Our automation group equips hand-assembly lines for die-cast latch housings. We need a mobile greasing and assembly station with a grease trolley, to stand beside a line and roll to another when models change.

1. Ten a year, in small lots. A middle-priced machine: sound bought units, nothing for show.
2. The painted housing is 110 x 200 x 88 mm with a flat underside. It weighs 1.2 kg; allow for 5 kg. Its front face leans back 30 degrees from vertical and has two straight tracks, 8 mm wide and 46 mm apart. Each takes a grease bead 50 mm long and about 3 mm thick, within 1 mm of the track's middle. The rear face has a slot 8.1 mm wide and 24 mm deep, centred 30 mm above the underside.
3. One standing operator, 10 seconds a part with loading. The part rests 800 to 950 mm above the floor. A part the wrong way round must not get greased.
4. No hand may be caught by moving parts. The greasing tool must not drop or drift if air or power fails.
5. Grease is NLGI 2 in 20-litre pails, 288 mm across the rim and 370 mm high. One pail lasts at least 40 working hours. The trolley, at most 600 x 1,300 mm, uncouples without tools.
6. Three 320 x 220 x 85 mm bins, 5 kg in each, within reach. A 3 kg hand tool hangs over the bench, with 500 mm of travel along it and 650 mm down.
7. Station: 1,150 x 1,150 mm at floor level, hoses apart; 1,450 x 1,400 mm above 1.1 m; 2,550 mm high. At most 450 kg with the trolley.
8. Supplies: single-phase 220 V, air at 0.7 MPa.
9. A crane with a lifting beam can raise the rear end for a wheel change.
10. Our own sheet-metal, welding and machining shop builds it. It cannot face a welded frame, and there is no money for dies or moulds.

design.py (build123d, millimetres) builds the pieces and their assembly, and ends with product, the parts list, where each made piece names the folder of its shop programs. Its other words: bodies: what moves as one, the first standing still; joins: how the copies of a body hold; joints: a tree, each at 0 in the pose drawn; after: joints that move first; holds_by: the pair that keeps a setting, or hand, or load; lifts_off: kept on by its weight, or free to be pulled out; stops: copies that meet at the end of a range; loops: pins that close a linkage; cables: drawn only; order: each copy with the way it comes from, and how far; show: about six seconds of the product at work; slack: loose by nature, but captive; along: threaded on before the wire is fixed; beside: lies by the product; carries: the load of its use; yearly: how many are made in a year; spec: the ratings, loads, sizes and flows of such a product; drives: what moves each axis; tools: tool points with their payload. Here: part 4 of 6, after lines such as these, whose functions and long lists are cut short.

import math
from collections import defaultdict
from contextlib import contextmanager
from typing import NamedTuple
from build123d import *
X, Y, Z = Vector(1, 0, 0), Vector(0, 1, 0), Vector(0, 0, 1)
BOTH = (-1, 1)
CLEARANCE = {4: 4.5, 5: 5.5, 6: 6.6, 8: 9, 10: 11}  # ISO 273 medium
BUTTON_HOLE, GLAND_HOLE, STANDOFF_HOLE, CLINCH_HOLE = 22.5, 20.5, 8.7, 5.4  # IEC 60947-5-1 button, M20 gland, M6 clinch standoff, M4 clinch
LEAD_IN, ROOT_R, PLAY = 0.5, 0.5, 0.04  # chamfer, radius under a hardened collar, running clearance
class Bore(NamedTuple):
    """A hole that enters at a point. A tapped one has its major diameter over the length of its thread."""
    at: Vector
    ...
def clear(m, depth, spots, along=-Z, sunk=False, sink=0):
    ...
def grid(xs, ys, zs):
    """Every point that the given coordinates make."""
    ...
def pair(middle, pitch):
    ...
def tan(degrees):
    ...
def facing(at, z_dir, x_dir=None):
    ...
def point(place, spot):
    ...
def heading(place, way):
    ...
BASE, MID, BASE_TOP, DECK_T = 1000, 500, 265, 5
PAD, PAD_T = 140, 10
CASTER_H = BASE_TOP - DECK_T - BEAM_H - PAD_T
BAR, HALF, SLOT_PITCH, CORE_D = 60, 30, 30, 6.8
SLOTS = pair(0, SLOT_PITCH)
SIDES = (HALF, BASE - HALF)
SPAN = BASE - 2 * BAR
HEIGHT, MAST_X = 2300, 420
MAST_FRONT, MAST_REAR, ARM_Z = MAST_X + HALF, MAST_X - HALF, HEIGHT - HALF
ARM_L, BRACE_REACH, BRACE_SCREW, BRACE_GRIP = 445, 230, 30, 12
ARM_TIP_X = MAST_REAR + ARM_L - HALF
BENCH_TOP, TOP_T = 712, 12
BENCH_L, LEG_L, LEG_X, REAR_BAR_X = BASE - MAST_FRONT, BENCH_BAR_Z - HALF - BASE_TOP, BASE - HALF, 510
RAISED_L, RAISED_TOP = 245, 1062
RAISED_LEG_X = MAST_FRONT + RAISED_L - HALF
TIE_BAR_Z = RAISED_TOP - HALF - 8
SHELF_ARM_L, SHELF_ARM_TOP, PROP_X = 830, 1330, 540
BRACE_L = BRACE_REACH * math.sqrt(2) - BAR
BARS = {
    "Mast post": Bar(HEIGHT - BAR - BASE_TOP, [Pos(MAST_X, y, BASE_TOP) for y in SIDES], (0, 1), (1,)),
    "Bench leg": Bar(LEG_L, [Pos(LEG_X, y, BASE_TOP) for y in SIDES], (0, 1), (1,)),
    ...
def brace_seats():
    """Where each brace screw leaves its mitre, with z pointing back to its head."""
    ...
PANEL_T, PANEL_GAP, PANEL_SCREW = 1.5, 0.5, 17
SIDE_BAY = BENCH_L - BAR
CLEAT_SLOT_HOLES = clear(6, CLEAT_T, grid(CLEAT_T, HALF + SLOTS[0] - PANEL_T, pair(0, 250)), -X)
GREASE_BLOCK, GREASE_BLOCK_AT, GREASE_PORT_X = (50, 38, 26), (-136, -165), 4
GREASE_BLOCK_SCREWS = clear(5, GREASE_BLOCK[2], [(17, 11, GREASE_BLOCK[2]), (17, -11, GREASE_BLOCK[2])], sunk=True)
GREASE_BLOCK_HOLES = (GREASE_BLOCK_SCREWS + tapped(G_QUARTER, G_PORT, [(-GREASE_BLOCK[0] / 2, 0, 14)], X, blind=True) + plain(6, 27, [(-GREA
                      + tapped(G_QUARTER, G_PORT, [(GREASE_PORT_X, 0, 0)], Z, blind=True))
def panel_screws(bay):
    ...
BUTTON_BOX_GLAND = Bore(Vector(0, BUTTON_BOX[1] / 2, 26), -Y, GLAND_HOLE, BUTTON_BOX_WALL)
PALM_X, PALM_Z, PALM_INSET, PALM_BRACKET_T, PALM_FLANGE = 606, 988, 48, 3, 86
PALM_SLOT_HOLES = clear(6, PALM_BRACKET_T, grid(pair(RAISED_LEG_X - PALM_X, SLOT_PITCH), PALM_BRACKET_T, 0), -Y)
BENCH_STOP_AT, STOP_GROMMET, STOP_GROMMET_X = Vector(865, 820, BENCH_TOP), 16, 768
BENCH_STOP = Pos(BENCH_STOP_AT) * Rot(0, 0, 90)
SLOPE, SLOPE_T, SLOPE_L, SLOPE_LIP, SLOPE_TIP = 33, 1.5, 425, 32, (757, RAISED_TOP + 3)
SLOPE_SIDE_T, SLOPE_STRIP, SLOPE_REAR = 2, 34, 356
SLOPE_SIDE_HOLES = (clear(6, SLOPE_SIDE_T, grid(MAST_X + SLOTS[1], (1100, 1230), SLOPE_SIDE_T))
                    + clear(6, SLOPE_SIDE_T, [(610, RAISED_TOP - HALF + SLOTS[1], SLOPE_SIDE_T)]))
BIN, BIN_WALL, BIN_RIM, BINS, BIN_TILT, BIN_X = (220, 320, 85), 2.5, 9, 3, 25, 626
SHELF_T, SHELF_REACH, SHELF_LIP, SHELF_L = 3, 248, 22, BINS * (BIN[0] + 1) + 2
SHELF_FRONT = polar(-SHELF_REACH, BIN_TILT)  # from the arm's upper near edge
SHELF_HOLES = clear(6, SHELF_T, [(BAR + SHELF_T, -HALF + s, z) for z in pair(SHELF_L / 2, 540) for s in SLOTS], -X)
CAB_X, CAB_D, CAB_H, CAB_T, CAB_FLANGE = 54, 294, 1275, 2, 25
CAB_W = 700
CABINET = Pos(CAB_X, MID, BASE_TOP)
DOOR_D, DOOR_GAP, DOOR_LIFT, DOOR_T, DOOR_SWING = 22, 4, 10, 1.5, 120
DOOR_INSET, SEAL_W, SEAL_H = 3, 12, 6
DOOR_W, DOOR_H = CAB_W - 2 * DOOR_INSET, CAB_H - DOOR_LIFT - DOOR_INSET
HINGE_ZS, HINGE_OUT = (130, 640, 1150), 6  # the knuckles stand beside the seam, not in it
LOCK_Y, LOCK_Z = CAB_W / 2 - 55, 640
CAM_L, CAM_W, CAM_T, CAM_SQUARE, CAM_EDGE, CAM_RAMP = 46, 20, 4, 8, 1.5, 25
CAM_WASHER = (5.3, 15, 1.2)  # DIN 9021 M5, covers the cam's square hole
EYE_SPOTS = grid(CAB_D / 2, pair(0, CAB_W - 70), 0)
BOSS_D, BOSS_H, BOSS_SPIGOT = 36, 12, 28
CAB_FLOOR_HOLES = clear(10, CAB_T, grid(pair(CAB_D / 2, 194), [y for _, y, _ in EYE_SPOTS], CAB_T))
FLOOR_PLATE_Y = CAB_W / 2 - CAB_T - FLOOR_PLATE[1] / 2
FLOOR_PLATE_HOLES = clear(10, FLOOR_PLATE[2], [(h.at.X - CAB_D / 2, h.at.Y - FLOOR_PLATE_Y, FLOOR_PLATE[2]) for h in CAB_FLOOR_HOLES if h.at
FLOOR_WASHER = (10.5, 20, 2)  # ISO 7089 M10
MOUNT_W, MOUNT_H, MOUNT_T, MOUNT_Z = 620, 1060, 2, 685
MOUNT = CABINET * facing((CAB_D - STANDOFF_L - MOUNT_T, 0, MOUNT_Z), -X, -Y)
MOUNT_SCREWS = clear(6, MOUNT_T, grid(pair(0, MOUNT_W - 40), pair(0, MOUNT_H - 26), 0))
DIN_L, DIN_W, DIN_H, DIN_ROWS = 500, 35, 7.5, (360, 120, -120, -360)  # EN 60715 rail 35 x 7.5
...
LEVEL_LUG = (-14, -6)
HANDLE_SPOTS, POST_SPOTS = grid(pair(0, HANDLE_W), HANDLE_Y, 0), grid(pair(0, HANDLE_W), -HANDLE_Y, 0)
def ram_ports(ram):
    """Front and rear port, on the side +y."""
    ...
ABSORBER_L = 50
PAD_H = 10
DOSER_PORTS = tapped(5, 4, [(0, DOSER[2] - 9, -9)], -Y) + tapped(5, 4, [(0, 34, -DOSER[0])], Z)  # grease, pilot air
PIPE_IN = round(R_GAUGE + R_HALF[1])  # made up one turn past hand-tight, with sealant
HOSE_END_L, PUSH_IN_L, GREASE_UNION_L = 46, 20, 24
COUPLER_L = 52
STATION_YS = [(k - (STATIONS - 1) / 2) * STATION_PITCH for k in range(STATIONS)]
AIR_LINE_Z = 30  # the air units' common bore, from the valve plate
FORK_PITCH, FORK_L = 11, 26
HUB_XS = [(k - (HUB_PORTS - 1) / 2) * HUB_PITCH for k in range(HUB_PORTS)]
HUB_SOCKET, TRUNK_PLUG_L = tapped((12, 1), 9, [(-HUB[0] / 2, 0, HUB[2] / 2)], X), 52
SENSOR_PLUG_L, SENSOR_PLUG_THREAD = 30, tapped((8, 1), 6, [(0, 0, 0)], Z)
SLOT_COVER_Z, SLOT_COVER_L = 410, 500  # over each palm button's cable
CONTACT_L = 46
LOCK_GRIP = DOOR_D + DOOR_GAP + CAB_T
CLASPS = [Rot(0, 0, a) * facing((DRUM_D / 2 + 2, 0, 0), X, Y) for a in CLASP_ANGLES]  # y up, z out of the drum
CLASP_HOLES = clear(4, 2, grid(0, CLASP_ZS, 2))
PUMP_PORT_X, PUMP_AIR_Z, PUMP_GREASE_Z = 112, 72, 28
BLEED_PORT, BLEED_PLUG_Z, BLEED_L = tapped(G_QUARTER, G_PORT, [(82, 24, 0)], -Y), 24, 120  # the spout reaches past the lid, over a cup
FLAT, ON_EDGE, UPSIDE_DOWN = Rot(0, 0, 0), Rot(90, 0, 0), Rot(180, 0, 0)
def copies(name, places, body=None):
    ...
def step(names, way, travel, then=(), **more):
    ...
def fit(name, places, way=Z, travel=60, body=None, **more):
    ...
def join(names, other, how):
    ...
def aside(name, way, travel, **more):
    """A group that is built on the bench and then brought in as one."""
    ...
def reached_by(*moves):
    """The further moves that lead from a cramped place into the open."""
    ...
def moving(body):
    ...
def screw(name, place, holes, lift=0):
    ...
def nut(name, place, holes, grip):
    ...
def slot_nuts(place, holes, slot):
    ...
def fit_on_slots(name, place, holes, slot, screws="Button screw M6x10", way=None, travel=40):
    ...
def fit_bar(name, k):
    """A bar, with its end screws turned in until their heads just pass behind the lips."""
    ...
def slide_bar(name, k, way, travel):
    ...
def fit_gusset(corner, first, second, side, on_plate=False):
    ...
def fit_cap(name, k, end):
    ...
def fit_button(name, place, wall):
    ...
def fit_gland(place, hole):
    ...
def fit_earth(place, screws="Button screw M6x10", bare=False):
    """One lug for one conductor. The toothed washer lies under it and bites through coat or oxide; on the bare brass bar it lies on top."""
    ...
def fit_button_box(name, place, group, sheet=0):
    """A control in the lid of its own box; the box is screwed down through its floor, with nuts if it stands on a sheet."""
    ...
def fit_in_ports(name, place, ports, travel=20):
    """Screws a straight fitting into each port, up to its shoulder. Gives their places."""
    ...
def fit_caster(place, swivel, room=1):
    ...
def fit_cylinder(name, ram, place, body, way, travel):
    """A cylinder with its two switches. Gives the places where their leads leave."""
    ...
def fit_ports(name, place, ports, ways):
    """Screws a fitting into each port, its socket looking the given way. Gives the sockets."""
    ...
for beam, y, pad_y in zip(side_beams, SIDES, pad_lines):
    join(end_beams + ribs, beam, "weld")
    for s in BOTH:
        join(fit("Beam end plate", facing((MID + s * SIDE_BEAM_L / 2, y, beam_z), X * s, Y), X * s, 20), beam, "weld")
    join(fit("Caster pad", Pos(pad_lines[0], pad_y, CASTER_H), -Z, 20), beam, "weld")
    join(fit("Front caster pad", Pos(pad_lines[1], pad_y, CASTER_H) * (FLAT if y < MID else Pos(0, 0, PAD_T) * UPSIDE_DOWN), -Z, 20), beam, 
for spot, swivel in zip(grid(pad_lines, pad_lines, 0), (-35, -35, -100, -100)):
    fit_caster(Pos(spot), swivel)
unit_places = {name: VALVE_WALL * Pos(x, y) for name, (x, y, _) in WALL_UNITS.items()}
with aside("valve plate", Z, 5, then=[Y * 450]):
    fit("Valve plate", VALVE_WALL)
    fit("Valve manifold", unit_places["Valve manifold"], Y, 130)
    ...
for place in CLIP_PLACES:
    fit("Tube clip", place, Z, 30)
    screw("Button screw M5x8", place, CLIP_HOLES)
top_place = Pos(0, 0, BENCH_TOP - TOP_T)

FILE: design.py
slot_nuts(top_place, TOP_SCREWS[:4], X)
slot_nuts(top_place, TOP_SCREWS[4:], Y)
top_plate = fit("Top plate", top_place, Z, 40)
screw("Countersunk screw M6x20", top_place, TOP_SCREWS, -0.03)
join(fit("Grommet", Pos(*GROMMET_AT, BENCH_TOP), Z, 30), top_plate, "press")
join(fit("Round grommet", Pos(STOP_GROMMET_X, BENCH_STOP_AT.Y, BENCH_TOP), Z, 30), top_plate, "press")
join(fit("Dowel 8x20", [Pos(h.at.X, h.at.Y, BENCH_TOP - 10) for h in TOP_HOLES if h.kind == "reamed"], Z, 30), top_plate, "press")
fit("Sensor distributor", Pos(HUB_AT), Z, 20)
screw("Cap screw M4x25", Pos(HUB_AT), HUB_HOLES)
trunk_plug, = fit_in_ports("Trunk plug", Pos(HUB_AT), HUB_SOCKET)
for place in LEAD_CLIPS:
    fit("Tube clip", place, Z, 30)
    screw("Button screw M5x10", place, CLIP_HOLES)
fit("Pilot check valve", HEAD_CHECK, Z, 20)
screw("Cap screw M4x25", HEAD_CHECK, CHECK_HOLES)
fit_button_box("Stop button", BENCH_STOP, "bench stop")
bench_earth = fit_earth(top_place * facing(BENCH_EARTH, -Z, -Y))

# Fixture: nest, locating pin and two clamps
fixture_place, table_place, nest_place = Pos(FIXTURE_X, MID, BENCH_TOP), Pos(WORK_X, MID, TABLE_Z), Pos(WORK_X, MID, NEST_Z)
u_place, shaft_place = Pos(U_X, MID + U_BLOCK[2] / 2, U_Z) * ON_EDGE, facing((SHAFT_X, MID, PIN_Z), X, Z)
pin_ram_place, beam_place = facing((U_X, MID, PIN_Z), X, Y), Pos(CLAMP_X, MID, CLAMP_BEAM_Z)
clamp_sockets, clamp_leads = [], []
with aside("fixture", Z, 60):
    fit("Fixture plate", fixture_place)
    fit("Beam pillar", [Pos(CLAMP_X, MID + y, FIXTURE_TOP) for y in CLAMP_YS])
    fit("Nest pillar", [Pos(WORK_X + h.at.X, MID + h.at.Y, FIXTURE_TOP) for h in TABLE_SCREWS])
    clamp_posts = fit("Clamp post", [Pos(PIVOT_X, MID + y + CLAMP_POST[2] / 2, FIXTURE_TOP) * ON_EDGE for y in CLAMP_YS], Z, 120)
    fit("Pin bracket", Pos(0, 0, -BRACKET_H) * u_place, Z, 180)
    screw("Cap screw M8x25", fixture_place, FIXTURE_STUDS)
    fit("Clamp beam", beam_place, Z, 120)
    screw("Cap screw M8x55", beam_place, CLAMP_BEAM_SCREWS)
    with aside("nest table", Z, 110):
        table = fit("Nest table", table_place)
        join(fit("Dowel 8x20", [nest_place * Pos(0, y, -10) for y in NEST_DOWEL_YS], Z, 30), table, "press")
        fit("Part sensor", [Pos(WORK_X, MID + y, WORK_Z - 0.8) for y in SENSOR_YS], -Z, 50)
        fit("Thin nut M8x1", [table_place * Pos(0, y, -4) for y in SENSOR_YS], -Z, 30)
    screw("Cap screw M8x20", table_place, TABLE_SCREWS)
    with aside("nest", Z, 30):
        nest = fit("Nest", nest_place)
        for place in (nest_place * facing((REAR_FENCE, y, PLUNGER_Z), X) for y in PLUNGER_YS):
            step(copies("Ball plunger", place) + copies("Plunger ball", place), -X, 30)
    fit("Washer M6", [nest_place * Pos(h.at - Z * h.seat[1]) for h in NEST_SCREWS], Z, 30)
    screw("Cap screw M6x25", nest_place, NEST_SCREWS, WASHER[2])
    gate_place = table_place * Pos(TABLE[0] / 2, GATE_Y)
    fit("Nest gate", gate_place, X, 40)
    screw("Button screw M5x12", gate_place, GATE_HOLES)
    with aside("pin unit", Z, 80):
        fit("U block", u_place)
        fit("Pin bush", facing((U_X + U_BLOCK[0], MID, PIN_Z), -X), X, 40)
        fit("Set screw M5x8", Pos(U_X + U_BLOCK[0] - U_FRONT / 2, MID, PIN_Z + (PIN_BUSH_D - PLAY) / 2 + 8), Z, 20)
    screw("Cap screw M6x20", u_place, U_SCREWS)
    with moving("pin"):
        fit("Guide shaft", shaft_place, -X, 110)
        fit("Locating pin", shaft_place * Pos(0, 0, SHAFT_L - PIN_SOCKET), X, 30)
        fit("Set screw M4x4", Pos(SHAFT_X + SHAFT_L - 6, MID, PIN_Z + (PIN_D - PLAY) / 2 + 4), Z, 20)
    pin_leads = fit_cylinder("Pin", PIN_RAM, pin_ram_place, "pin", -X, 80)
    screw("Cap screw M5x65", pin_ram_place, PIN_RAM_SCREWS)
    pin_sockets = fit_ports("Flow control", pin_ram_place, ram_ports(PIN_RAM), (Y, -X))
    for n, y in enumerate([MID + y for y in CLAMP_YS], 1):
        ram_place, pivot = Pos(CLAMP_X, y, CLAMP_FACE) * Rot(0, 0, 90), Pos(PIVOT_X, y, PIVOT_Z) * ON_EDGE
        lever_place, clevis_pin = pivot * Rot(0, 0, LEVER_SWING), Pos(CLAMP_X, y, CLAMP_FACE + CLEVIS_LIFT + CLEVIS_PIN_Z) * ON_EDGE
        spindle = lever_place * Pos(LEVER_ARM, WORK_Z + WORK[2] + PAD_H - PAD_SQUEEZE - PIVOT_Z) * Rot(-90, 0, 0)
        outward, pin_turn = (-Y, UPSIDE_DOWN) if n == 1 else (Y, FLAT)
        clamp_leads += fit_cylinder("Clamp", CLAMP_RAM, ram_place, f"clamp rod {n}", Z, 100)
        screw("Cap screw M6x16", ram_place, CLAMP_FLANGE_HOLES)
        clamp_sockets.append(fit_ports("Flow control", ram_place, ram_ports(CLAMP_RAM), (Y, -Z)))
        with moving(f"clamp rod {n}"):
            fit("Thin nut M10x1.25", ram_place * Pos(0, 0, CLEVIS_LIFT - 5), Z, 30)
            fit("Clevis", ram_place * Pos(0, CLEVIS[1] / 2, CLEVIS_LIFT) * ON_EDGE, Z, 30)
        cheek_place = pivot * Pos(0, 0, CLAMP_POST[2] / 2)
        fit("Clamp cheek", [cheek_place, pivot * Pos(0, 0, -CLAMP_POST[2] / 2 - CLAMP_CHEEK_T)], Z, 80)
        bolted = pivot * Rot(0, 180 * (n - 1), 0) * Pos(0, 0, CLAMP_POST[2] / 2)
        join(fit("Dowel 6x32", [bolted * facing(h.at, h.along) for h in CLAMP_CHEEK_DOWELS], outward, 40), clamp_posts[n - 1], "press")
        screw("Cap screw M6x40", bolted, CLAMP_CHEEK_BOLTS)
        nut("Nut M6", bolted, CLAMP_CHEEK_BOLTS, CLAMP_POST[2] + 2 * CLAMP_CHEEK_T)
        with aside(f"lever {n}", Z, 80), moving(f"lever {n}"):
            lever = fit("Clamp lever", lever_place * Pos(0, 0, -LEVER_T / 2))
            for side in (FLAT, UPSIDE_DOWN):
                join(fit("Lever bush", pivot * side * Pos(0, 0, -LEVER_T / 2 - LEVER_BUSH_COLLAR_L), heading(pivot * side, -Z), 20), lever, "press")
            step(copies("Clamp spindle", spindle) + copies("Clamp pad", spindle), heading(spindle, -Z), 50)
            fit("Nut M8", lever_place * Pos(LEVER_ARM, LEVER_H / 2 - LEVER_DROP) * Rot(-90, 0, 0), heading(spindle, Z), 20)
        for name, place, grip, body in (("Pivot pin", pivot, PIVOT_GRIP, "frame"), ("Clevis pin", clevis_pin, CLEVIS_GRIP, f"clamp rod {n}")):
            pin = fit(name, place * pin_turn * Pos(0, 0, 0.1 - grip / 2 - PIN_HEAD[1]), outward, 45, body)
            join(fit("E clip", place * pin_turn * Pos(0, 0, grip / 2 + 0.12), -X, 15, body), pin, "snap")
screw("Cap screw M8x20", fixture_place, FIXTURE_SCREWS)


# Tilted head
def fit_bushes(plate, place):
    """Four collar bushes; place is the middle between the rods, on the plate's lower face."""
    for side in (place * Pos(0, 0, -BUSH_COLLAR_L), place * Pos(0, 0, SLIDE_T + BUSH_COLLAR_L) * UPSIDE_DOWN):
        join(fit("Guide bush", [side * Pos(0, y) for y in ROD_YS], heading(side, -Z), 20), plate, "press")


def fit_rods(place, plate_place, plate_screws, stop_out, stop_bolt):
    """Two rods and their yoke, with the stop screw and shock absorber; place lies between the rods' free ends, z outward."""
    out = heading(place, Z)
    fit("Guide rod", [place * Pos(0, y, -ROD_L) for y in ROD_YS], out, ROD_L + 10)
    screw("Cap screw M6x16", plate_place, plate_screws)
    fit("Yoke", place, out, 30)
    screw("Cap screw M6x16", place, YOKE_SCREWS)
    fit("Nut M6", place * Pos(0, STOP_Y, YOKE[2]), out, 20)
    stop = fit(f"Hex bolt M6x{stop_bolt}", place * Pos(0, STOP_Y, stop_bolt - stop_out), out, stop_bolt + 10)
    fit("Shock absorber", place * Pos(0, -STOP_Y, -stop_out), out, ABSORBER_L)
    fit("Thin nut M8x1", place * Pos(0, -STOP_Y, YOKE[2]), out, 40)
    return stop


up_slope, to_part = heading(HEAD, Z), heading(HEAD, -X)
guide_place, foot_place, head_plate_place = HEAD * Pos(0, 0, GUIDE_Z), HEAD * Pos(0, 0, -FOOT_T), HEAD * facing((0, 0, 0), X, Y)
carrier_place = head_plate_place * Pos(0, 0, -CARRIER_GAP - CARRIER_T)
head_ram_place, nozzle_ram_place = guide_place * Pos(HEAD_RAM_X, 0), HEAD * facing((SLIDE_T, 0, NOZZLE_Z), -X, Z)
doser_places = [carrier_place * Pos(y, NOZZLE_Z) for y in NEEDLE_YS]
with aside("head", Z, 30):
    guide_plate = fit("Guide plate", guide_place)
    fit_bushes(guide_plate, guide_place * Pos(HEAD_ROD_X, 0))
    head_leads = fit_cylinder("Head", HEAD_RAM, head_ram_place, "head", -up_slope, 50)
    screw("Cap screw M6x20", guide_place, GUIDE_RAM_SCREWS)
    head_sockets = fit_ports("Flow control", head_ram_place, ram_ports(HEAD_RAM), (-up_slope, -Z))
    with moving("head"):
        coupling_place = foot_place * Pos(HEAD_RAM_X, 0, -HEAD_COUPLING[2])
        fit("Thin nut M10x1.25", coupling_place * Pos(0, 0, -5), up_slope, 30)
        fit("Head coupling", coupling_place, up_slope, 30)
        with aside("nozzle unit", -to_part, 70):
            head_plate = fit("Head plate", head_plate_place)
            fit_bushes(head_plate, HEAD * facing((0, 0, NOZZLE_ROD_Z), X, -Z))
            fit("Tube clip", head_plate_place * HEAD_CLIP, -to_part, 30)
            screw("Button screw M5x12", head_plate_place * HEAD_CLIP, CLIP_HOLES)
            nozzle_leads = fit_cylinder("Nozzle", NOZZLE_RAM, nozzle_ram_place, "nozzle slide", -to_part, 60)
            fit("Thin nut M16x1.5", nozzle_ram_place * Pos(0, 0, SLIDE_T - NOSE_HOLE.seat[1]), to_part, 40)
            nozzle_sockets = fit_ports("Flow control", nozzle_ram_place, ram_ports(NOZZLE_RAM), (up_slope, up_slope))
            with moving("nozzle slide"):
                coupling_place = nozzle_ram_place * Pos(0, 0, SLIDE_T + CARRIER_GAP - NOZZLE_COUPLING[2])
                fit("Thin nut M6", coupling_place * Pos(0, 0, -3), to_part, 30)
                fit("Nozzle coupling", coupling_place, to_part, 30)
                with aside("dosing valves", up_slope, 100):
                    fit("Nozzle carrier", carrier_place)
                    fit("Dosing valve", doser_places, to_part, 20)
                    screw("Cap screw M4x16", carrier_place, DOSER_SCREWS)
                    fit("Needle", [place * Pos(0, 0, -DOSER[0]) * UPSIDE_DOWN for place in doser_places], to_part, 20)
                    doser_sockets = [fit_ports("Grease elbow", place, DOSER_PORTS[:1], [Y + to_part * skew]) + fit_ports("Elbow fitting", place, DOSER_PORTS[1:], [Y + up_slope * skew])
                                     for place, skew in zip(doser_places, (0.5, 0))]
                nozzle_stop = fit_rods(HEAD * facing((ROD_L - CARRIER_GAP - ROD_SEAT, 0, NOZZLE_ROD_Z), X, -Z), carrier_place, CARRIER_ROD_SCREWS,
                                       ROD_L - CARRIER_GAP - ROD_SEAT - SLIDE_T - NOZZLE_RAM.stroke, 50)
            join(fit("Dowel 6x20", HEAD * Pos(SLIDE_T / 2, 0, -10), -up_slope, 20), head_plate, "press")
            fit("Head foot", foot_place, -up_slope, 20)
            screw("Cap screw M6x16", foot_place, FOOT_SCREWS)
        rod_end = ROD_SEAT - FOOT_T - ROD_L
        head_stop = fit_rods(HEAD * Pos(HEAD_ROD_X, 0, rod_end) * UPSIDE_DOWN, foot_place, FOOT_ROD_SCREWS, GUIDE_Z - rod_end - HEAD_RAM.stroke, 30)
    for y, s in zip(CHEEK_YS, BOTH):
        cheek_place = Pos(HEAD_BLOCK_X, y + CHEEK_T / 2, CHEEK_Z) * ON_EDGE
        with aside(f"head stand {s}", Y * s, 40):
            block = fit("Head block", Pos(HEAD_BLOCK_X, y + HEAD_BLOCK[1] / 2, BENCH_TOP) * ON_EDGE)
            join(fit("Dowel 6x20", Pos(HEAD_BLOCK_X + CHEEK_FOOT_DOWEL, y, CHEEK_Z - 10), Z, 20), block, "press")
            head_cheek = fit("Head cheek", cheek_place, Z, 20)
            screw("Cap screw M6x40", cheek_place, CHEEK_FEET[:1])
            screw("Cap screw M6x25", cheek_place, CHEEK_FEET[1:])
        join(fit("Dowel 5x30", [cheek_place * facing((*p, CHEEK_T * (s < 0)), Z * s) for p in CHEEK_DOWELS], Y * s, 40), head_cheek, "press")
        screw("Button screw M6x30", cheek_place, clear(6, CHEEK_T, [(*p, CHEEK_T * (s < 0)) for p in CHEEK_EARS], Z * s))
    nozzle_check = facing((HEAD_BLOCK_X + NOZZLE_CHECK_AT[0], CHEEK_YS[1] + HEAD_BLOCK[1] / 2, BENCH_TOP + NOZZLE_CHECK_AT[1]), Y, X)
    fit("Pilot check valve", nozzle_check, Y, 20)
    screw("Cap screw M4x25", nozzle_check, CHECK_HOLES)
with reached_by(-Z * 80, X * 300):
    screw("Cap screw M8x25", top_place, HEAD_BOLTS)
guard_place = facing((HEAD_BLOCK_X + HEAD_BLOCK[0] / 2, MID, BENCH_TOP), X, Y)
fit("Head guard", guard_place, X, 120)
screw("Button screw M5x12", guard_place, GUARD_HOLES)

# Raised frames, shelf arm and top frame
slide_bar("Cross bar", 2, Z, HEIGHT - TIE_BAR_Z)
for k, (y, side) in enumerate(zip(GUSSET_YS, (-Y, Y))):
    with aside(f"raised frame {k + 1}", Z, HEIGHT - BENCH_TOP):
        fit_bar("Raised bar", k)
        slide_bar("Raised leg", k, X, 80)
    fit_gusset((RAISED_LEG_X - HALF, y, BENCH_TOP), -X, Z, side, on_plate=True)
    fit_gusset((RAISED_LEG_X - HALF, y, RAISED_TOP - BAR), -X, -Z, side)
    fit_gusset((MAST_FRONT, y, RAISED_TOP - BAR), X, -Z, side)
slide_bar("Shelf arm", 0, Z, HEIGHT - SHELF_ARM_TOP + HALF)
slide_bar("Shelf prop", 0, X, SHELF_ARM_L)
for k in range(2):
    fit("Top arm", BARS["Top arm"].places[k], X, 80)
slide_bar("Cross bar", 3, -X, 80)
slide_bar("Cross bar", 4, X, 80)
for k, (y, inward) in enumerate(zip(SIDES, (Y, -Y))):
    reach = BRACE_L / math.sqrt(8)
    brace_place = facing((MAST_FRONT + reach, y, HEIGHT - BAR - reach), X + Z, X - Z)
    brace_holes = [Bore(point(seat, Z * BRACE_GRIP), heading(seat, -Z), CLEARANCE[6], BRACE_GRIP) for seat in brace_seats()]
    slot_nuts(brace_place, brace_holes[:2], Z)
    slot_nuts(brace_place, brace_holes[2:], X)
    fit("Brace", brace_place, (X - Z).normalized(), 60)
    for holes in (brace_holes[:2], brace_holes[2:]):
        screw("Cap screw M6x20", brace_place, holes)
    for x, way in ((MAST_FRONT, X), (ARM_TIP_X - HALF, -X)):
        fit_gusset(Vector(x, y, ARM_Z + SLOTS[0]) + inward * HALF, way, inward, Z)
    for name, end in (("Top arm", 0), ("Top arm", 1), ("Raised bar", 1), ("Bench side bar", 1)):
        fit_cap(name, k, end)
fit_cap("Shelf arm", 0, 1)

# Sloping plate, TIG welded to its sides
slope_places = [Pos(0, y) * ON_EDGE for y in (BAR + SLOPE_SIDE_T, BASE - BAR)]
slope_holes = ([h._replace(at=h.at - Z * SLOPE_SIDE_T, along=Z) for h in SLOPE_SIDE_HOLES], SLOPE_SIDE_HOLES)
for place, holes in zip(slope_places, slope_holes):
    slot_nuts(place, holes[:2], Z)
    slot_nuts(place, holes[2:], X)
with aside("sloping plate", Z, 300):
    slope = fit("Sloping plate", Pos(SLOPE_TIP[0], BASE - BAR, SLOPE_TIP[1]) * ON_EDGE)
    join(fit("Slope side", slope_places, -Z, 40), slope, "weld")
for place, holes in zip(slope_places, slope_holes):
    with reached_by(-X * 200):
        screw("Button screw M6x10", place, holes[:2])
    screw("Button screw M6x10", place, holes[2:])

# Two-hand control, inside the raised frames
palm_boxes, cable_slots = [], []
for k, (y, inward, turn) in enumerate(zip(SIDES, (Y, -Y), (FLAT, UPSIDE_DOWN)), 1):
    bracket_at = Vector(PALM_X, y, PALM_Z) + inward * HALF
    palm_boxes.append(facing(bracket_at + inward * PALM_INSET, X, Y))
    fit_on_slots("Palm bracket", Pos(bracket_at) * turn, PALM_SLOT_HOLES, Z)
    fit_button_box("Palm button", palm_boxes[-1], f"palm button {k}", PALM_BRACKET_T)
    cable_slots.append(facing(Vector(MAST_X + SLOTS[1], y, SLOT_COVER_Z) + inward * HALF, Z, inward.cross(Z)))
    join(fit("Slot cover", cable_slots[-1], inward, 20), f"Mast post-{k}", "clamp")  # its legs spring into the slot

# Operator box
box_plate_place, box_front_place = Pos(0, BASE - BAR) * ON_EDGE, BOX * facing((0, 0, BOX_H / 2), -X, -Y)
slot_nuts(box_plate_place, BOX_PLATE_SLOT_HOLES, Z)
with aside("operator box", X, 80):
    box = fit("Box shell", BOX)
    join(fit("Clinch nut", [BOX * facing(h.at, X) for h in BOX_CLINCH], -X, 20, then=[Z * BOX_H]), box, "press")
    join(fit("Box floor", BOX, -Z, 30), box, "weld")
    join(fit("Box roof", BOX * Pos(0, 0, BOX_H) * UPSIDE_DOWN, Z, 30), box, "weld")
    fit("Box plate", box_plate_place, -Y, 20)
    screw("Button screw M5x12", box_plate_place, BOX_PLATE_SCREWS)
    nut("Nut M5", box_plate_place, BOX_PLATE_SCREWS, BOX_PLATE_T + BOX_T)
    fit_gland(BOX, Bore(Vector(BOX_GLAND), Z, GLAND_HOLE, BOX_T))
    with aside("button panel", X, 60):
        fit("Box front", box_front_place)
        for spot in BOX_BUTTONS:
            fit_button("Pilot lamp" if spot[1] > 100 else "Push button", box_front_place * Pos(spot), BOX_T)
        fit_button("Stop button", box_front_place * Pos(STOP_BUTTON), BOX_T)
    screw("Button screw M4x8", box_front_place, BOX_FRONT_SCREWS)
screw("Button screw M6x10", box_plate_place, BOX_PLATE_SLOT_HOLES)

# Shelf and bins
shelf_place = facing((BIN_X - 1, BASE - BAR, SHELF_ARM_TOP), X, Y)
shelf = fit_on_slots("Bin shelf", shelf_place, SHELF_HOLES, X, way=Z, travel=80)
shelf_corner = Pos(BIN_X, BASE - BAR + SHELF_FRONT[0], SHELF_ARM_TOP + SHELF_FRONT[1]) * Rot(BIN_TILT, 0, 0)
join(fit("Bin", [shelf_corner * Pos((k + 0.5) * (BIN[0] + 1), SHELF_T + BIN[1] / 2, SHELF_T) for k in range(BINS)], heading(shelf_corner, Z), 40), shelf, "rests")

# Tool rail
carriage_place = RAIL * Pos(0, CARRIAGE_TRAVEL / 2, AXLE_Z - CARRIAGE[2] / 2)
line_out = point(carriage_place, Z * CARRIAGE[2])
hanger_places = [RAIL * Pos(0, s * RAIL_L / 2) for s in BOTH]
for place, s in zip(hanger_places, BOTH):
    slot_nuts(place, hanger_holes(s), Y)
with aside("tool rail", -Z, 40):
    rails = fit("Tool rail", [RAIL * Rot(0, 0, turn) * ON_EDGE for turn in (180, 0)])
    hangers = [fit(name, place, Y * s, 30) for name, place, s in zip(("Near hanger", "Far hanger"), hanger_places, BOTH)]
    for plate in hangers:
        join(rails, plate, "weld")  # TIG
    for plate, place, s in zip(hangers, hanger_places, BOTH):
        join(fit("Rail buffer", place * facing((0, 0, AXLE_Z), Y * -s), Y * -s, 5, then=[Z * RAIL_H]), plate, "glue")
    with aside("carriage", Z, RAIL_H + 10), moving("carriage"):
        carriage = fit("Carriage", carriage_place)
        for y in pair(0, AXLE_PITCH):
            axle_place = carriage_place * facing((0, y, CARRIAGE[2] / 2), X)
            axle = fit("Dowel 6x45", axle_place * Pos(0, 0, -22.5), X, 50)
            join(axle, carriage, "press")
            for side in (axle_place, axle_place * UPSIDE_DOWN):
                join(fit("Roller", side * Pos(0, 0, CARRIAGE[0] / 2 + 0.8), heading(side, Z), 20), axle, "press")
        fit("Spring balancer", Pos(line_out), Z, 20)
        screw("Cap screw M4x12", Pos(line_out), REEL_HOLES)
for place, s in zip(hanger_places, BOTH):
    screw("Button screw M6x10", place, hanger_holes(s))
step(copies("Line stop", Pos(line_out), "hook") + copies("Tool hook", Pos(line_out.X, line_out.Y, HOOK_Z), "hook"), -Z, 40)

# Air pipe, filter and drip pan
pipe_place = Pos(PIPE_X, PIPE_Y, PIPE_Z)
valve_place = pipe_place * Pos(0, 0, PIPE_L - PIPE_IN)
plate_places = [Pos(MAST_FRONT, 0, z) * ON_EDGE for z in PIPE_PLATE_ZS]
TIE_ZS = (768, 1198)
for place in plate_places:
    fit_on_slots("Pipe plate", place, PIPE_PLATE_SLOT_HOLES, Z, "Button screw M6x12")
with aside("air pipe", -Y, 80):
    pipe = fit("Air pipe", pipe_place)
    fit("Inlet tee", pipe_place * Pos(0, 0, PIPE_IN), -Z, 20)
    step(copies("Ball valve", valve_place) + copies("Valve handle", valve_place * Pos(0, -26, 29), "valve handle"), Z, 20)
    fit("Pipe elbow", valve_place * Pos(0, 0, 58), Z, 60)
for place, z in zip(plate_places, PIPE_PLATE_ZS):
    fit("U bolt", Pos(PIPE_X, PIPE_Y, z) * ON_EDGE, -Y, 50)
    nut("Nut M6", place, U_BOLT_HOLES, PIPE_PLATE[2])
join(fit("Cable tie", [Pos(PIPE_X, PIPE_Y, z) for z in TIE_ZS], in_place="tied"), pipe, "tie")
slot_nuts(Pos(FILTER_AT), FILTER_HOLES, Z)
step(copies("Filter regulator", Pos(FILTER_AT)) + copies("Regulator knob", Pos(FILTER_AT + Z * 18)) + copies("Filter bowl", Pos(FILTER_AT - Z * 18)), -X, 60)
screw("Button screw M6x10", Pos(FILTER_AT), FILTER_HOLES)
air_ports = [facing(AIR_BLOCK_AT + (s * AIR_BLOCK[0] / 2, 0, AIR_BLOCK[2] / 2), X * s) for s in BOTH]

with aside("air block", Z, 40):
    air_block = fit("Air block", Pos(AIR_BLOCK_AT))
    fit("Hose end", air_ports[0], -X, 20)
    fit("Push in fitting", air_ports[1], X, 20)
screw("Cap screw M5x25", Pos(AIR_BLOCK_AT), AIR_BLOCK_SCREWS)
join(fit("Drip pan", Pos(AIR_BLOCK_AT + Z * AIR_BLOCK[2]), -Y, 160), air_block, "rests")
mast_lug = facing((MAST_REAR, BASE - HALF + SLOTS[0], 420), -X, -Y)
slot_nuts(mast_lug, clear(6, 1, [(0, 0, 1)]), Z)
mast_earth = fit_earth(mast_lug)

# Cabinet
roof_place = CABINET * Pos(0, 0, CAB_H) * UPSIDE_DOWN
door_place = CABINET * facing((-DOOR_GAP - DOOR_D, 0, DOOR_LIFT + DOOR_H / 2), X, Y)
lock_place = CABINET * facing((-DOOR_GAP - DOOR_D, LOCK_Y, LOCK_Z), -X, Y)
hinge_places = [CABINET * Pos(CAB_T, -CAB_W / 2 - HINGE_OUT, z) for z in HINGE_ZS]
earth_place = CABINET * Pos(EARTH_X, CAB_T + EARTH_BAR[1] / 2 - CAB_W / 2, sum(EARTH_ZS) / 2)
floor_plate_places = [CABINET * Pos(CAB_D / 2, 0, CAB_T) * Rot(0, 0, turn) * Pos(0, FLOOR_PLATE_Y) for turn in (0, 180)]
with aside("cabinet", Z, 40):
    shell = fit("Cabinet shell", CABINET)
    floor = fit("Cabinet floor", CABINET, -Z, 40)
    join(floor, shell, "weld")
    for place in floor_plate_places:
        join([floor, shell], fit("Floor plate", place, Z, 60, then=[Y * (MID - place.position.Y), -X * (CAB_D + 20)]), "weld")
    shell_stud = CABINET * facing(SHELL_STUD, Y, -Z)
    join(fit("Weld stud", shell_stud, Y, 30), shell, "weld")
    roof = fit("Cabinet roof", roof_place, Z, 40)
    join(roof, shell, "weld")
    for place in [roof_place * Pos(spot) for spot in EYE_SPOTS]:
        eye_plate = fit("Eye plate", place * Pos(0, 0, CAB_T), -Z, 60, then=[Y * (MID - place.position.Y), -X * (CAB_D + 20)])
        join([roof, shell, fit("Eye boss", place * Pos(0, 0, -BOSS_H), Z, 30)], eye_plate, "weld")
    join(fit("Hinge base", hinge_places, -Y, 20), shell, "weld")
    join(fit("Standoff", [CABINET * facing(h.at, -X) for h in CAB_STANDOFFS], X, 30), shell, "press")
    fit("Lifting eye", [CABINET * Pos(spot) * Pos(0, 0, CAB_H + BOSS_H) for spot in EYE_SPOTS], Z, 40)
    for hole in CAB_GLANDS:
        fit_gland(CABINET, hole)
    with aside("earth bar", Y, 40):
        fit("Earth bar", earth_place)
        earth_lugs = [fit_earth(earth_place * facing(h.at, Y, X), "Button screw M6x8", bare=True) for h in EARTH_STUDS]
    screw("Button screw M5x10", CABINET, EARTH_SCREWS)
    with reached_by(Y * 40, -X * CAB_D):
        shell_earth = fit_earth(shell_stud * Pos(0, 0, 1.5), "Nut M6")
    with aside("mounting plate", -X, 320):
        mounting_plate = fit("Mounting plate", MOUNT)
        join(nut("Clinch nut", MOUNT, MOUNT_CLINCH, MOUNT_T), mounting_plate, "press")
        join(fit("Clinch stud", MOUNT * Pos(MOUNT_STUD) * Pos(0, 0, -MOUNT_T), X, 20), mounting_plate, "press")
        mount_earth = fit_earth(MOUNT * facing(MOUNT_STUD, Z, -Y), "Nut M6")
        for row, place in enumerate(DIN_PLACES):
            rail = fit("DIN rail", MOUNT * place, -X, 20)
            screw("Button screw M4x8", MOUNT * place, DIN_HOLES)
            for name, (on, x, *_) in DEVICES.items():
                if on == row:
                    join(fit(name, [MOUNT * place * Pos(spot) for spot in grid(x, 0, 0)], -Y, DIN_L), rail, "clamp")  # each slides on from the end of the rail
        for name, places, holes in (("Wiring duct", DUCT_PLACES, DUCT_HOLES), ("Riser duct", RISER_PLACES, RISER_HOLES)):
            for place in places:
                channel = fit(name, MOUNT * place, -X, 120)
                screw("Button screw M4x8", MOUNT * place, holes)
                join(fit(f"{name} lid", MOUNT * place * Pos(0, 0, DUCT_H), -X, 70), channel, "clamp")  # clipped on after wiring
    screw("Button screw M6x10", MOUNT, MOUNT_SCREWS)
    fit_button("Main switch", CABINET * facing(MAIN_SWITCH, Y, X), CAB_T)
    join(fit("Door seal", door_place * Pos(0, 0, DOOR_D + DOOR_GAP - SEAL_H), -X, 30), shell, "glue")
with reached_by(Z * 30, -X * CAB_D):
    for place in floor_plate_places:
        screw("Hex bolt M10x30", place, FLOOR_PLATE_HOLES)
nut("Washer M10", CABINET, CAB_FLOOR_HOLES, CAB_T + DECK_T)
nut("Nut M10", CABINET, CAB_FLOOR_HOLES, CAB_T + DECK_T + FLOOR_WASHER[2])
with aside("door", Z, 20, then=[-Y * 20, -X * 100]), moving("door"):
    door = fit("Cabinet door", door_place)
    join(fit("Hinge leaf", hinge_places, -Y, 20), door, "weld")
    stud_place = CABINET * facing(DOOR_STUD, X, -Z)
    join(fit("Weld stud", stud_place, X, 30), door, "weld")
    door_earth = fit_earth(stud_place * Pos(0, 0, 1.5), "Nut M6")
    step(copies("Lock housing", lock_place) + copies("Lock knob", lock_place, "lock"), -X, 40)
    fit("Lock nut", lock_place * Pos(0, 0, -DOOR_T - 5), X, 40)
    with moving("lock"):
        fit("Lock cam", lock_place * Pos(0, 0, -LOCK_GRIP - CAM_T), X, 20)
        cam_screw_place = lock_place * Pos(0, 0, -LOCK_GRIP - CAM_T - CAM_WASHER[2])
        fit("Large washer M5", cam_screw_place, X, 20)
        fit("Button screw M5x10", cam_screw_place * UPSIDE_DOWN, X, 20)

# Bench panels
panel_z = BASE_TOP + LEG_L / 2
panel_places = {"Near panel": (facing((MAST_FRONT + SIDE_BAY / 2, PANEL_T, panel_z), -Y, X), SIDE_BAY),
                "Far panel": (facing((MAST_FRONT + SIDE_BAY / 2, BASE - PANEL_T, panel_z), Y, -X), SIDE_BAY),
                "Front panel": (facing((BASE - PANEL_T, MID, panel_z), X, Y), SPAN)}
grease_block_place = panel_places["Near panel"][0] * Pos(*GREASE_BLOCK_AT, PANEL_T)
grease_ports = [grease_block_place * facing(h.at, -h.along) for h in GREASE_BLOCK_HOLES if h.kind == "tapped"]
for place, bay in panel_places.values():
    for turn in (0, 180):
        with reached_by(heading(place * Rot(0, 0, turn), X) * 30, heading(place, Z) * 80):
            fit_on_slots("Panel cleat", place * Rot(0, 0, turn) * Pos(-bay / 2, 0) * Rot(-90, 0, 0), CLEAT_SLOT_HOLES, Z, "Button screw M6x12")
for name, (place, bay) in panel_places.items():
    with aside(name.lower(), heading(place, Z), 70):
        fit(name, place)
        if name == "Near panel":
            fit("Grease block", grease_block_place, -Y, 20)
            screw("Cap screw M5x30", grease_block_place, GREASE_BLOCK_SCREWS)
            nut("Nut M5", grease_block_place, GREASE_BLOCK_SCREWS, GREASE_BLOCK[2] + PANEL_T)
            for port in grease_ports:
                fit("Hose end", port, heading(port, Z), 20)
    screw("Button screw M5x10", place, panel_screws(bay))
join(fit("Workpiece", Pos(WORK_X, MID, WORK_Z), -Y, 220, then=[Z * 20, X * 400]), nest, "rests")
plug_place = facing((520, 1180, 18.5), X, Y)
fit("Mains plug", plug_place, Y, 60)

# Trolley and pump
handle_place, grease_top = TROLLEY * Pos(0, HANDLE_Y), DRUM * Pos(0, 0, 3 + GREASE_H)
pump_ports = [PUMP * facing((PUMP_PORT_X, 0, z), X) for z in (PUMP_AIR_Z, PUMP_GREASE_Z)]
hose_ports = [port * Pos(0, 0, COUPLER_L) for port in pump_ports]
bleed_place = PUMP * Pos(0, 0, PUMP_GREASE_Z) * facing(BLEED_PORT[0].at, Y, Z)
bleed_handle = facing(point(bleed_place, Z * BLEED_PLUG_Z), Z, -X)
level_switch = PUMP * LEVEL_SWITCH
level_plug = level_switch * Pos(0, 0, -42) * UPSIDE_DOWN
with aside("trolley", -X, 200), moving("trolley"):
    tray_copy = fit("Trolley deck", TROLLEY * UPSIDE_DOWN)
    corners = [TROLLEY * Pos(x, y, -TROLLEY.position.Z) for x in pair(0, TRAY[0] - 2 * TRAY_T - PAD) for y in pair(0, TRAY[1] - 2 * TRAY_T - PAD)]
    pads = fit("Caster pad", [place * Pos(0, 0, CASTER_H) for place in corners], -Z, 30)
    with aside("handle", Z, 60):
        handle = fit("Trolley handle", handle_place)
        join(fit("Handle bar", handle_place * Pos(0, 0, GUARD_Z), -Z, GUARD_Z + 70), handle, "weld")
        join(fit("Drum guard", handle_place * Pos(0, 0, GUARD_Z), Y, 30), handle, "weld")
    posts = fit("Corner post", [TROLLEY * Pos(spot) * Pos(0, 0, TUBE_FOOT) for spot in POST_SPOTS])
    join([handle, *posts, *pads], tray_copy, "weld")
    for tube, pad in zip((handle, posts[0], handle, posts[1]), pads):
        join(tube, pad, "weld")
    for post, spot in zip(posts, POST_SPOTS):
        join(fit("Tube plug", TROLLEY * Pos(spot) * Pos(0, 0, POST_H), Z, 20), post, "press")
    for place in corners:
        fit_caster(place, -72, 0.5)
    drum = fit("Drum", DRUM, Z, 250)
    join(drum, tray_copy, "rests")
    step(copies("Pail", DRUM * Pos(0, 0, 2)) + copies("Pail bail", DRUM * Pos(0, 0, 2 + BAIL_Z), "bail") + copies("Grease", DRUM * Pos(0, 0, 3)), Z, DRUM_H)
    join("Pail-1", drum, "rests")
    join(fit("Follower plate", grease_top, Z, 200), "Grease-1", "rests")
    with aside("pump", Z, DRUM_H):
        lid = fit("Drum lid", PUMP)
        step(copies("Air motor", PUMP) + copies("Suction tube", PUMP) + copies("Pump rod", PUMP, "pump rod") + copies("Pump regulator", PUMP * Pos(0, 0, PUMP_AIR_Z))
             + copies("Pump check valve", PUMP * Pos(0, 0, PUMP_GREASE_Z)) + copies("Pump silencer", PUMP * Rot(0, 0, -90) * Pos(48, 0, PUMP_AIR_Z - 49)), Z, DRUM_H)
        screw("Button screw M6x10", PUMP, PUMP_SCREWS)
        step(copies("Bleed valve", bleed_place) + copies("Bleed handle", bleed_handle, "bleed handle"), Y, 20)
        for medium, port in zip(("Air", "Grease"), pump_ports):
            step(copies(f"{medium} coupler plug", port) + copies(f"{medium} coupler socket", port), X, 20)
        fit("Hose end", hose_ports, X, 20)
        for name, place in (("Level switch", level_switch), ("Thin nut M8x1", level_switch * Pos(0, 0, LEVEL_LUG[0]) * UPSIDE_DOWN), ("Sensor plug", level_plug)):
            fit(name, place, heading(level_plug, Z), 50)
    join(lid, drum, "rests")
    fit("Level rod", grease_top * Pos(*LEVEL_SPOT, 4), Z, 200)
    for place in [DRUM * clasp for clasp in CLASPS]:
        fit("Lid clasp", place, heading(place, Z), 20)
        screw("Button screw M4x6", place, CLASP_HOLES)

# ================================================================ Tubes, hoses and cables
CABLES = []
BLACK, GREY, BLUE, EARTH, GREASE_TUBE = "black rubber", "grey plastic", "#1868b0 plastic", "#6aa028 plastic", "black plastic"


def lay(d, finish, corners, radius=None, first="frame", last="frame", free=0):
    """A line through rounded corners. A socket (a Location) starts or ends it; the first corners, up to number free, ride on the body first."""
    spots = [c.position if isinstance(c, Location) else Vector(c) for c in corners]
    ways = [(b - a).normalized() for a, b in zip(spots, spots[1:])]
    wanted = [0, *((radius or 3.5 * d) * tan(a.get_angle(b) / 2) for a, b in zip(ways, ways[1:])), 0]
    room = [min(1, (b - a).length / max(s + t, 1e-6)) for a, b, s, t in zip(spots, spots[1:], wanted, wanted[1:])]
    marks = [(0, spots[0], ways[0])]
    for k in range(1, len(spots) - 1):
        reach = wanted[k] * min(room[k - 1], room[k])
        marks += [(k, spots[k] - ways[k - 1] * reach, ways[k - 1]), (k, spots[k] + ways[k] * reach, ways[k])]
    marks.append((len(spots) - 1, spots[-1], ways[-1]))
    kept = [m for m, after in zip(marks, [*marks[1:], None]) if after is None or (after[1] - m[1]).length > 0.5]
    CABLES.append({"d": d, "finish": finish, "through": [[first if k <= free else last, [round(v, 2) for v in at], [round(v, 4) for v in way]] for k, at, way in kept]})


def ahead(socket, length):
    return point(socket, Z * length)


def moved(spot, x=None, y=None, z=None):
    spot = spot.position if isinstance(spot, Location) else spot
    return Vector(*(old if new is None else new for old, new in zip(spot, (x, y, z))))


def lug(place, length=0):
    return point(place, (18 + length, 0, 2.5))


def on_unit(name, *spot):
    return point(unit_places[name], spot)


def on_mount(*spots, z=WIRE_Z):
    return [point(MOUNT, (x, y, z)) for x, y in spots]


def check_sockets(place, s):
    """The two sockets at one end of a pilot check valve: -1 toward the cylinder, 1 toward the manifold."""
    return [place * facing((x, s * (CHECK[1] / 2 - 6), CHECK_Z), Y * s) for x in CHECK_XS]


def from_button_box(place, reach):
    """From the contact block out through the gland."""
    return [point(place, (0, y, BUTTON_BOX_GLAND.at.Z)) for y in (20, reach)]


def terminal(name, x, side):
    row, _, _, height, _ = DEVICES[name]
    return (x, DIN_ROWS[row] + side * height / 2)


def to_cabinet(k, x):
    """From the bench through a gland, and up to its terminal block."""
    end = on_mount(terminal("Terminal block", FIELD_XS[k], -1))[0]
    return [moved(end, x=x, z=BASE_TOP + FIELD_Z), moved(end, z=BASE_TOP + FIELD_Z), end]


# Air, 0.5 MPa: line > tee > pipe > ball valve > filter-regulator > dump valve > pressure switch > manifold, and > lubricator > air block > pump.
lay(10, BLUE, [point(valve_place, (-20, 0, 73)), (268, PIPE_Y, 1457), (262, 4, 1365), (300, 20, 1315), (PIPE_X, 20, 1262), (PIPE_X, 2.3, 1226), (PIPE_X, 2.3, 1000), (PIPE_X, 6, 920),
               (PIPE_X, 6, 812), (PIPE_X, 2.3, 790), (PIPE_X, 2.3, 735), (374, 50, 670), *[FILTER_AT + (FILTER_PORT, y, z) for y, z in ((62, 126), (62, 0), (20, 0))]], 40)
lay(10, BLUE, [*[FILTER_AT + (-FILTER_PORT, y, 0) for y in (20, 62)], (440, 140, 415), (440, 700, 385), ahead(air_inlet, PUSH_IN_L - 6)])
lay(10, BLUE, [ahead(air_branch, PUSH_IN_L - 6), on_unit("Valve manifold", -14, -30, AIR_LINE_Z)])
lay(10, BLUE, [ahead(air_outlet, PUSH_IN_L - 6), (738, 700, 385), (738, 760, 276), (475, 760, 276), moved(air_ports[1], x=475), ahead(air_ports[1], PUSH_IN_L - 6)])
PUMP_AIR_WAY = [(182, 95, 276), (128, -24, 280), (20, -40, 178), (-45, -10, 95), (-95, 70, 45), (-175, 180, 150), (-208, 300, 330), (-170, 300, 560), ahead(hose_ports[0], 125)]
lay(12.7, BLACK, [ahead(air_ports[0], HOSE_END_L - 6), *PUMP_AIR_WAY, ahead(hose_ports[0], HOSE_END_L - 6)], 200, last="trolley", free=4)

# Cylinder tubes: one manifold station each for clamp 1, clamp 2, pin, dosing valves, nozzle slide and head. A station's first port draws its rod in; its second works.
# Clamps and pin have 5/2 valves: they let go when the coil drops, and are limp once the air is dumped. The dosing station's first port is plugged.
# Nozzle slide and head have 5/3 valves that vent both lines at rest, so their pilot check valves stop and hold them where they are; the button on each frees its slide.
STATION = [[on_unit("Valve manifold", 22, y, z) for z in PORT_ZS] for y in STATION_YS]
for n, (top, bottom) in enumerate(clamp_sockets):
    (rest, work), low, high = STATION[n], 758 + 24 * n, 770 + 24 * n
    lay(6, BLACK, [bottom, moved(bottom, z=low), moved(bottom, y=work.Y, z=low), moved(work, z=low), work])
    lay(6, BLACK, [top, ahead(top, 42), moved(ahead(top, 42), z=high), moved(top, y=rest.Y, z=high), moved(rest, z=high), rest])
for start, port in zip(([pin_sockets[0]], [pin_sockets[1], ahead(pin_sockets[1], 26)]), STATION[2]):
    lay(6, BLACK, [*start, moved(start[-1], y=port.Y), moved(start[-1], y=port.Y, z=808), moved(port, z=808), port])
head_ways = ([head_sockets[1]], [head_sockets[0], ahead(head_sockets[0], 12), Vector(868, 554, 789), Vector(881, 552, 768), Vector(881, 538, 745)])
for start, inner, outer, port in zip(head_ways, check_sockets(HEAD_CHECK, -1), check_sockets(HEAD_CHECK, 1), STATION[5][::-1]):
    z = outer.position.Z + (port.Y - STATION[5][0].Y) / 2
    lay(6, BLACK, [*start, moved(start[-1], z=inner.position.Z), ahead(inner, 50), inner])
    lay(6, BLACK, [outer, ahead(outer, 9), moved(outer, y=port.Y, z=z), moved(port, z=z), port])
for n, (socket, inner, outer, port) in enumerate(zip(nozzle_sockets, check_sockets(nozzle_check, -1), check_sockets(nozzle_check, 1), STATION[4])):
    out, z = ahead(socket, 22), 742 + 8 * n
    lay(6, BLACK, [socket, out, moved(out, y=690 + 20 * n), moved(inner, y=660, z=900), ahead(inner, 45), inner], 45, first="head", free=2)
    lay(6, BLACK, [outer, moved(outer, z=z), moved(outer, y=port.Y, z=z), moved(port, z=z), port])

# Grease, 25 MPa and 35 at most: pump > check valve > coupler > hose > grease block > hose > strainer > reducer. The bleed valve behind the check valve lets this pressure off.
# Then 2 MPa, limited to 3 by the relief valve, through polyamide grease tube 6 x 1.5 (8 MPa) in cutting-ring fittings to the dosing valves.
lay(12.7, BLACK, [ahead(grease_ports[0], 20), (420, -14, 288), (310, -30, 228), (200, -55, 135), (80, -70, 50), (-30, -30, 22), (-125, 60, 50), (-200, 190, 240), (-212, 250, 430),
                  ahead(hose_ports[1], 115), ahead(hose_ports[1], HOSE_END_L - 6)], 200, last="trolley", free=5)
lay(12.7, BLACK, [ahead(grease_ports[1], 20), ahead(grease_ports[1], 250), (950, 520, 288), (950, 700, 288), moved(reducer_inlet, z=288), ahead(reducer_inlet, 20)], 100)
for n, ((grease, pilot), outlet) in enumerate(zip(doser_sockets, reducer_outlets)):
    port = point(dosing_ports[1], (pair(0, FORK_PITCH)[n], 0, FORK_L - 6))
    for socket, end, finish in ((grease, ahead(outlet, GREASE_UNION_L - 12), GREASE_TUBE), (pilot, port, BLACK)):
        lay(6, finish, [socket, ahead(socket, 50), moved(ahead(socket, 50), y=760), moved(end, x=end.X + 16, y=770, z=840), moved(end, z=780), end], 45, first="nozzle slide", free=2)

# Supply rails:
#   220 V, 10 A: plug > main switch > earth-leakage breaker > power supply (0.8 A). No mains leaves the cabinet.
#   24 V, 5 A: power supply > fuse block, which earths the 0 V. Its three fuses feed: 2 A controller and input module, 1 A sensors and box buttons,
#   2 A stop relay and two-hand relay (0.9 A in all).
#   24 V after the stop relay's two contacts, 2 A: dump valve (83 mA, own cable) and the contacts of the two-hand relay.
#   24 V after the two-hand relay's two contacts, 2 A: relay bank > terminals > eight valve coils (42 mA each, manifold cable).
# Inputs: ten cylinder switches and two part sensors by the distributor's trunk; pressure switch and grease level sensor by their own cables; box buttons by the box cable.
# The stop buttons on the box and the bench lie in series in both channels of the stop relay; either cuts both switched rails and dumps the air.
# Each palm button has a cable to the two-hand relay. Letting go of one cuts every valve coil, whatever the controller does; they are held until the slides are back.
hub_ports = iter(HUB_AT + (x, 0, HUB[2] + 12) for x in HUB_XS)


def to_hub(corners, lane=378, **bodies):
    port, beside = next(hub_ports), [moved(corners[-1], y=lane)] if lane else []
    lay(3, BLACK, [*corners, *beside, moved(port, y=330, z=764), moved(port, z=764), port], **bodies)


for k, lead in enumerate(clamp_leads):
    lane = ahead(lead, 12 + 5 * (k % 2))
    to_hub([lead, lane, moved(lane, z=772 - 8 * (k // 2))])
for lead, x, z in zip(pin_leads, (516, 523), (848, 858)):
    to_hub([lead, moved(lead, z=z), moved(lead, x=x, y=470, z=z - 6), moved(lead, x=x, y=470, z=764)])
for k, y in enumerate(SENSOR_YS):
    tail = Vector(WORK_X, MID + y, WORK_Z - 54.8)
    to_hub([tail, moved(tail, z=772 - 8 * k)])
for k, lead in enumerate(head_leads):
    arch, clip = Vector(HEAD_BLOCK_X + ARCH_X + CHECK_XS[1 - k], 444, BENCH_TOP + CHECK_Z), point(LEAD_CLIPS[0], (0, 1.6 - 3.2 * k, CLIP_Z - BASE_TOP))
    to_hub([lead, moved(lead, y=arch.Y), moved(arch, z=750), arch, moved(arch, y=clip.Y), clip + X * 12, clip - X * 24, moved(clip, x=780, z=742 + 6 * k)], lane=None)
for k, lead in enumerate(nozzle_leads):
    held, clip = (point(place, (0, 3.2 * k - 1.6, CLIP_Z - BASE_TOP)) for place in (head_plate_place * HEAD_CLIP, LEAD_CLIPS[1] * Rot(0, 0, 180)))
    on_head = [lead, ahead(lead, 12), moved(held, y=ahead(lead, 12).Y), *[held + (0, y - 3 * k, z) for y, z in ((170, 0), (205, -20), (215, -60))]]
    to_hub([*on_head, moved(clip, x=842, z=750), moved(clip, x=842), clip - X * 20, moved(clip, x=780, z=756 + 6 * k), moved(clip, x=758, z=756 + 6 * k)],
           first="head", free=len(on_head) - 1)
lay(8, GREY, [ahead(trunk_plug, TRUNK_PLUG_L), moved(trunk_plug, x=415), *to_cabinet(0, 415)])
for k, (place, slot) in enumerate(zip(palm_boxes, cable_slots), 1):
    start = from_button_box(place, 94)
    in_slot = [point(slot, (0, y, z)) for y, z in ((8, SLOT_COVER_L + 52), (-5, SLOT_COVER_L + 14), (-5, -58))]
    drop, entry = moved(in_slot[0], x=MAST_FRONT + 8), to_cabinet(k, 385)
    lay(6, GREY, [*start, moved(drop, z=start[1].Z), moved(drop, z=PALM_Z), *in_slot, moved(in_slot[2], y=entry[0].Y), *entry])
start = from_button_box(BENCH_STOP, BENCH_STOP_AT.X - STOP_GROMMET_X)
lay(6, GREY, [*start, moved(start[1], z=CLIP_Z), moved(start[1], x=490, z=CLIP_Z), (490, 765, 310), *to_cabinet(7, 490)])
along_hose = [Vector(p) + (Vector(b) - a).cross(Z).normalized() * 13 for a, p, b in zip(PUMP_AIR_WAY, PUMP_AIR_WAY[1:], PUMP_AIR_WAY[2:-1])]
lay(6, BLACK, [*to_cabinet(3, 420)[::-1], (420, 480, 268), (420, 135, 268), (175, 135, 268), *along_hose, *[Y * 24 + p for p in PUMP_AIR_WAY[-2:]],
               point(PUMP, (0, 90, PUMP_AIR_Z)), ahead(level_plug, 90), ahead(level_plug, SENSOR_PLUG_L)], 45, last="trolley", free=8)
for k, tail, x, d in ((4, on_unit("Valve manifold", 0, -94, 30), 476, 8), (6, on_unit("Dump valve", 50, -14, 30), 395, 6)):
    lay(d, GREY, [tail, moved(tail, x=x), *to_cabinet(k, x)])
tail = on_unit("Pressure switch", 0, 0, 80)
lay(6, GREY, [tail, moved(tail, y=775), moved(tail, x=410, y=775), *to_cabinet(5, 410)])

box_gland, mains_gland = (point(CABINET, spot) for spot in SIDE_GLANDS)
stop_block, box_entry = point(box_front_place, Vector(STOP_BUTTON) - Z * (BOX_T + CONTACT_L - 8)), point(BOX, BOX_GLAND)
lay(10.5, BLACK, [moved(stop_block, z=stop_block.Z - 20), moved(box_entry, z=1440), (490, 1030, 1385), (350, 1030, 1400), moved(box_gland, y=965), box_gland,
                *on_mount((DUCT_X + 6, 480), (DUCT_X + 6, -240), (220, -240), terminal("Terminal block", 220, 1))], 37)
for x in pair(0, 120):
    tails = [point(box_front_place, (x, y, -CONTACT_L)) for at, y, _ in [*BOX_BUTTONS, STOP_BUTTON] if at == x]
    tails += [point(box_front_place, (*STOP_BUTTON[:2], -CONTACT_L))] * (x != STOP_BUTTON[0])
    for a, b in zip(tails, tails[1:]):
        lay(4, BLUE, [a - Z * 8, a - (22, 0, 8), b - (22, 0, -8), b + Z * 8])
switch_block = point(CABINET, MAIN_SWITCH) - Y * (CAB_T + 32)
lay(9, BLACK, [plug_place, ahead(plug_place, -60), moved(mains_gland, y=1180, z=5), moved(mains_gland, y=1050, z=5), moved(mains_gland, y=1020), moved(mains_gland, y=switch_block.Y - 12),
               switch_block - Z * 100, switch_block - Z * 20])
lay(7, BLACK, [switch_block + Z * 20, moved(switch_block, z=1392), *[moved(p, z=1392) for p in on_mount((-200, 0))], *on_mount(terminal("Main breaker", -200, 1))])
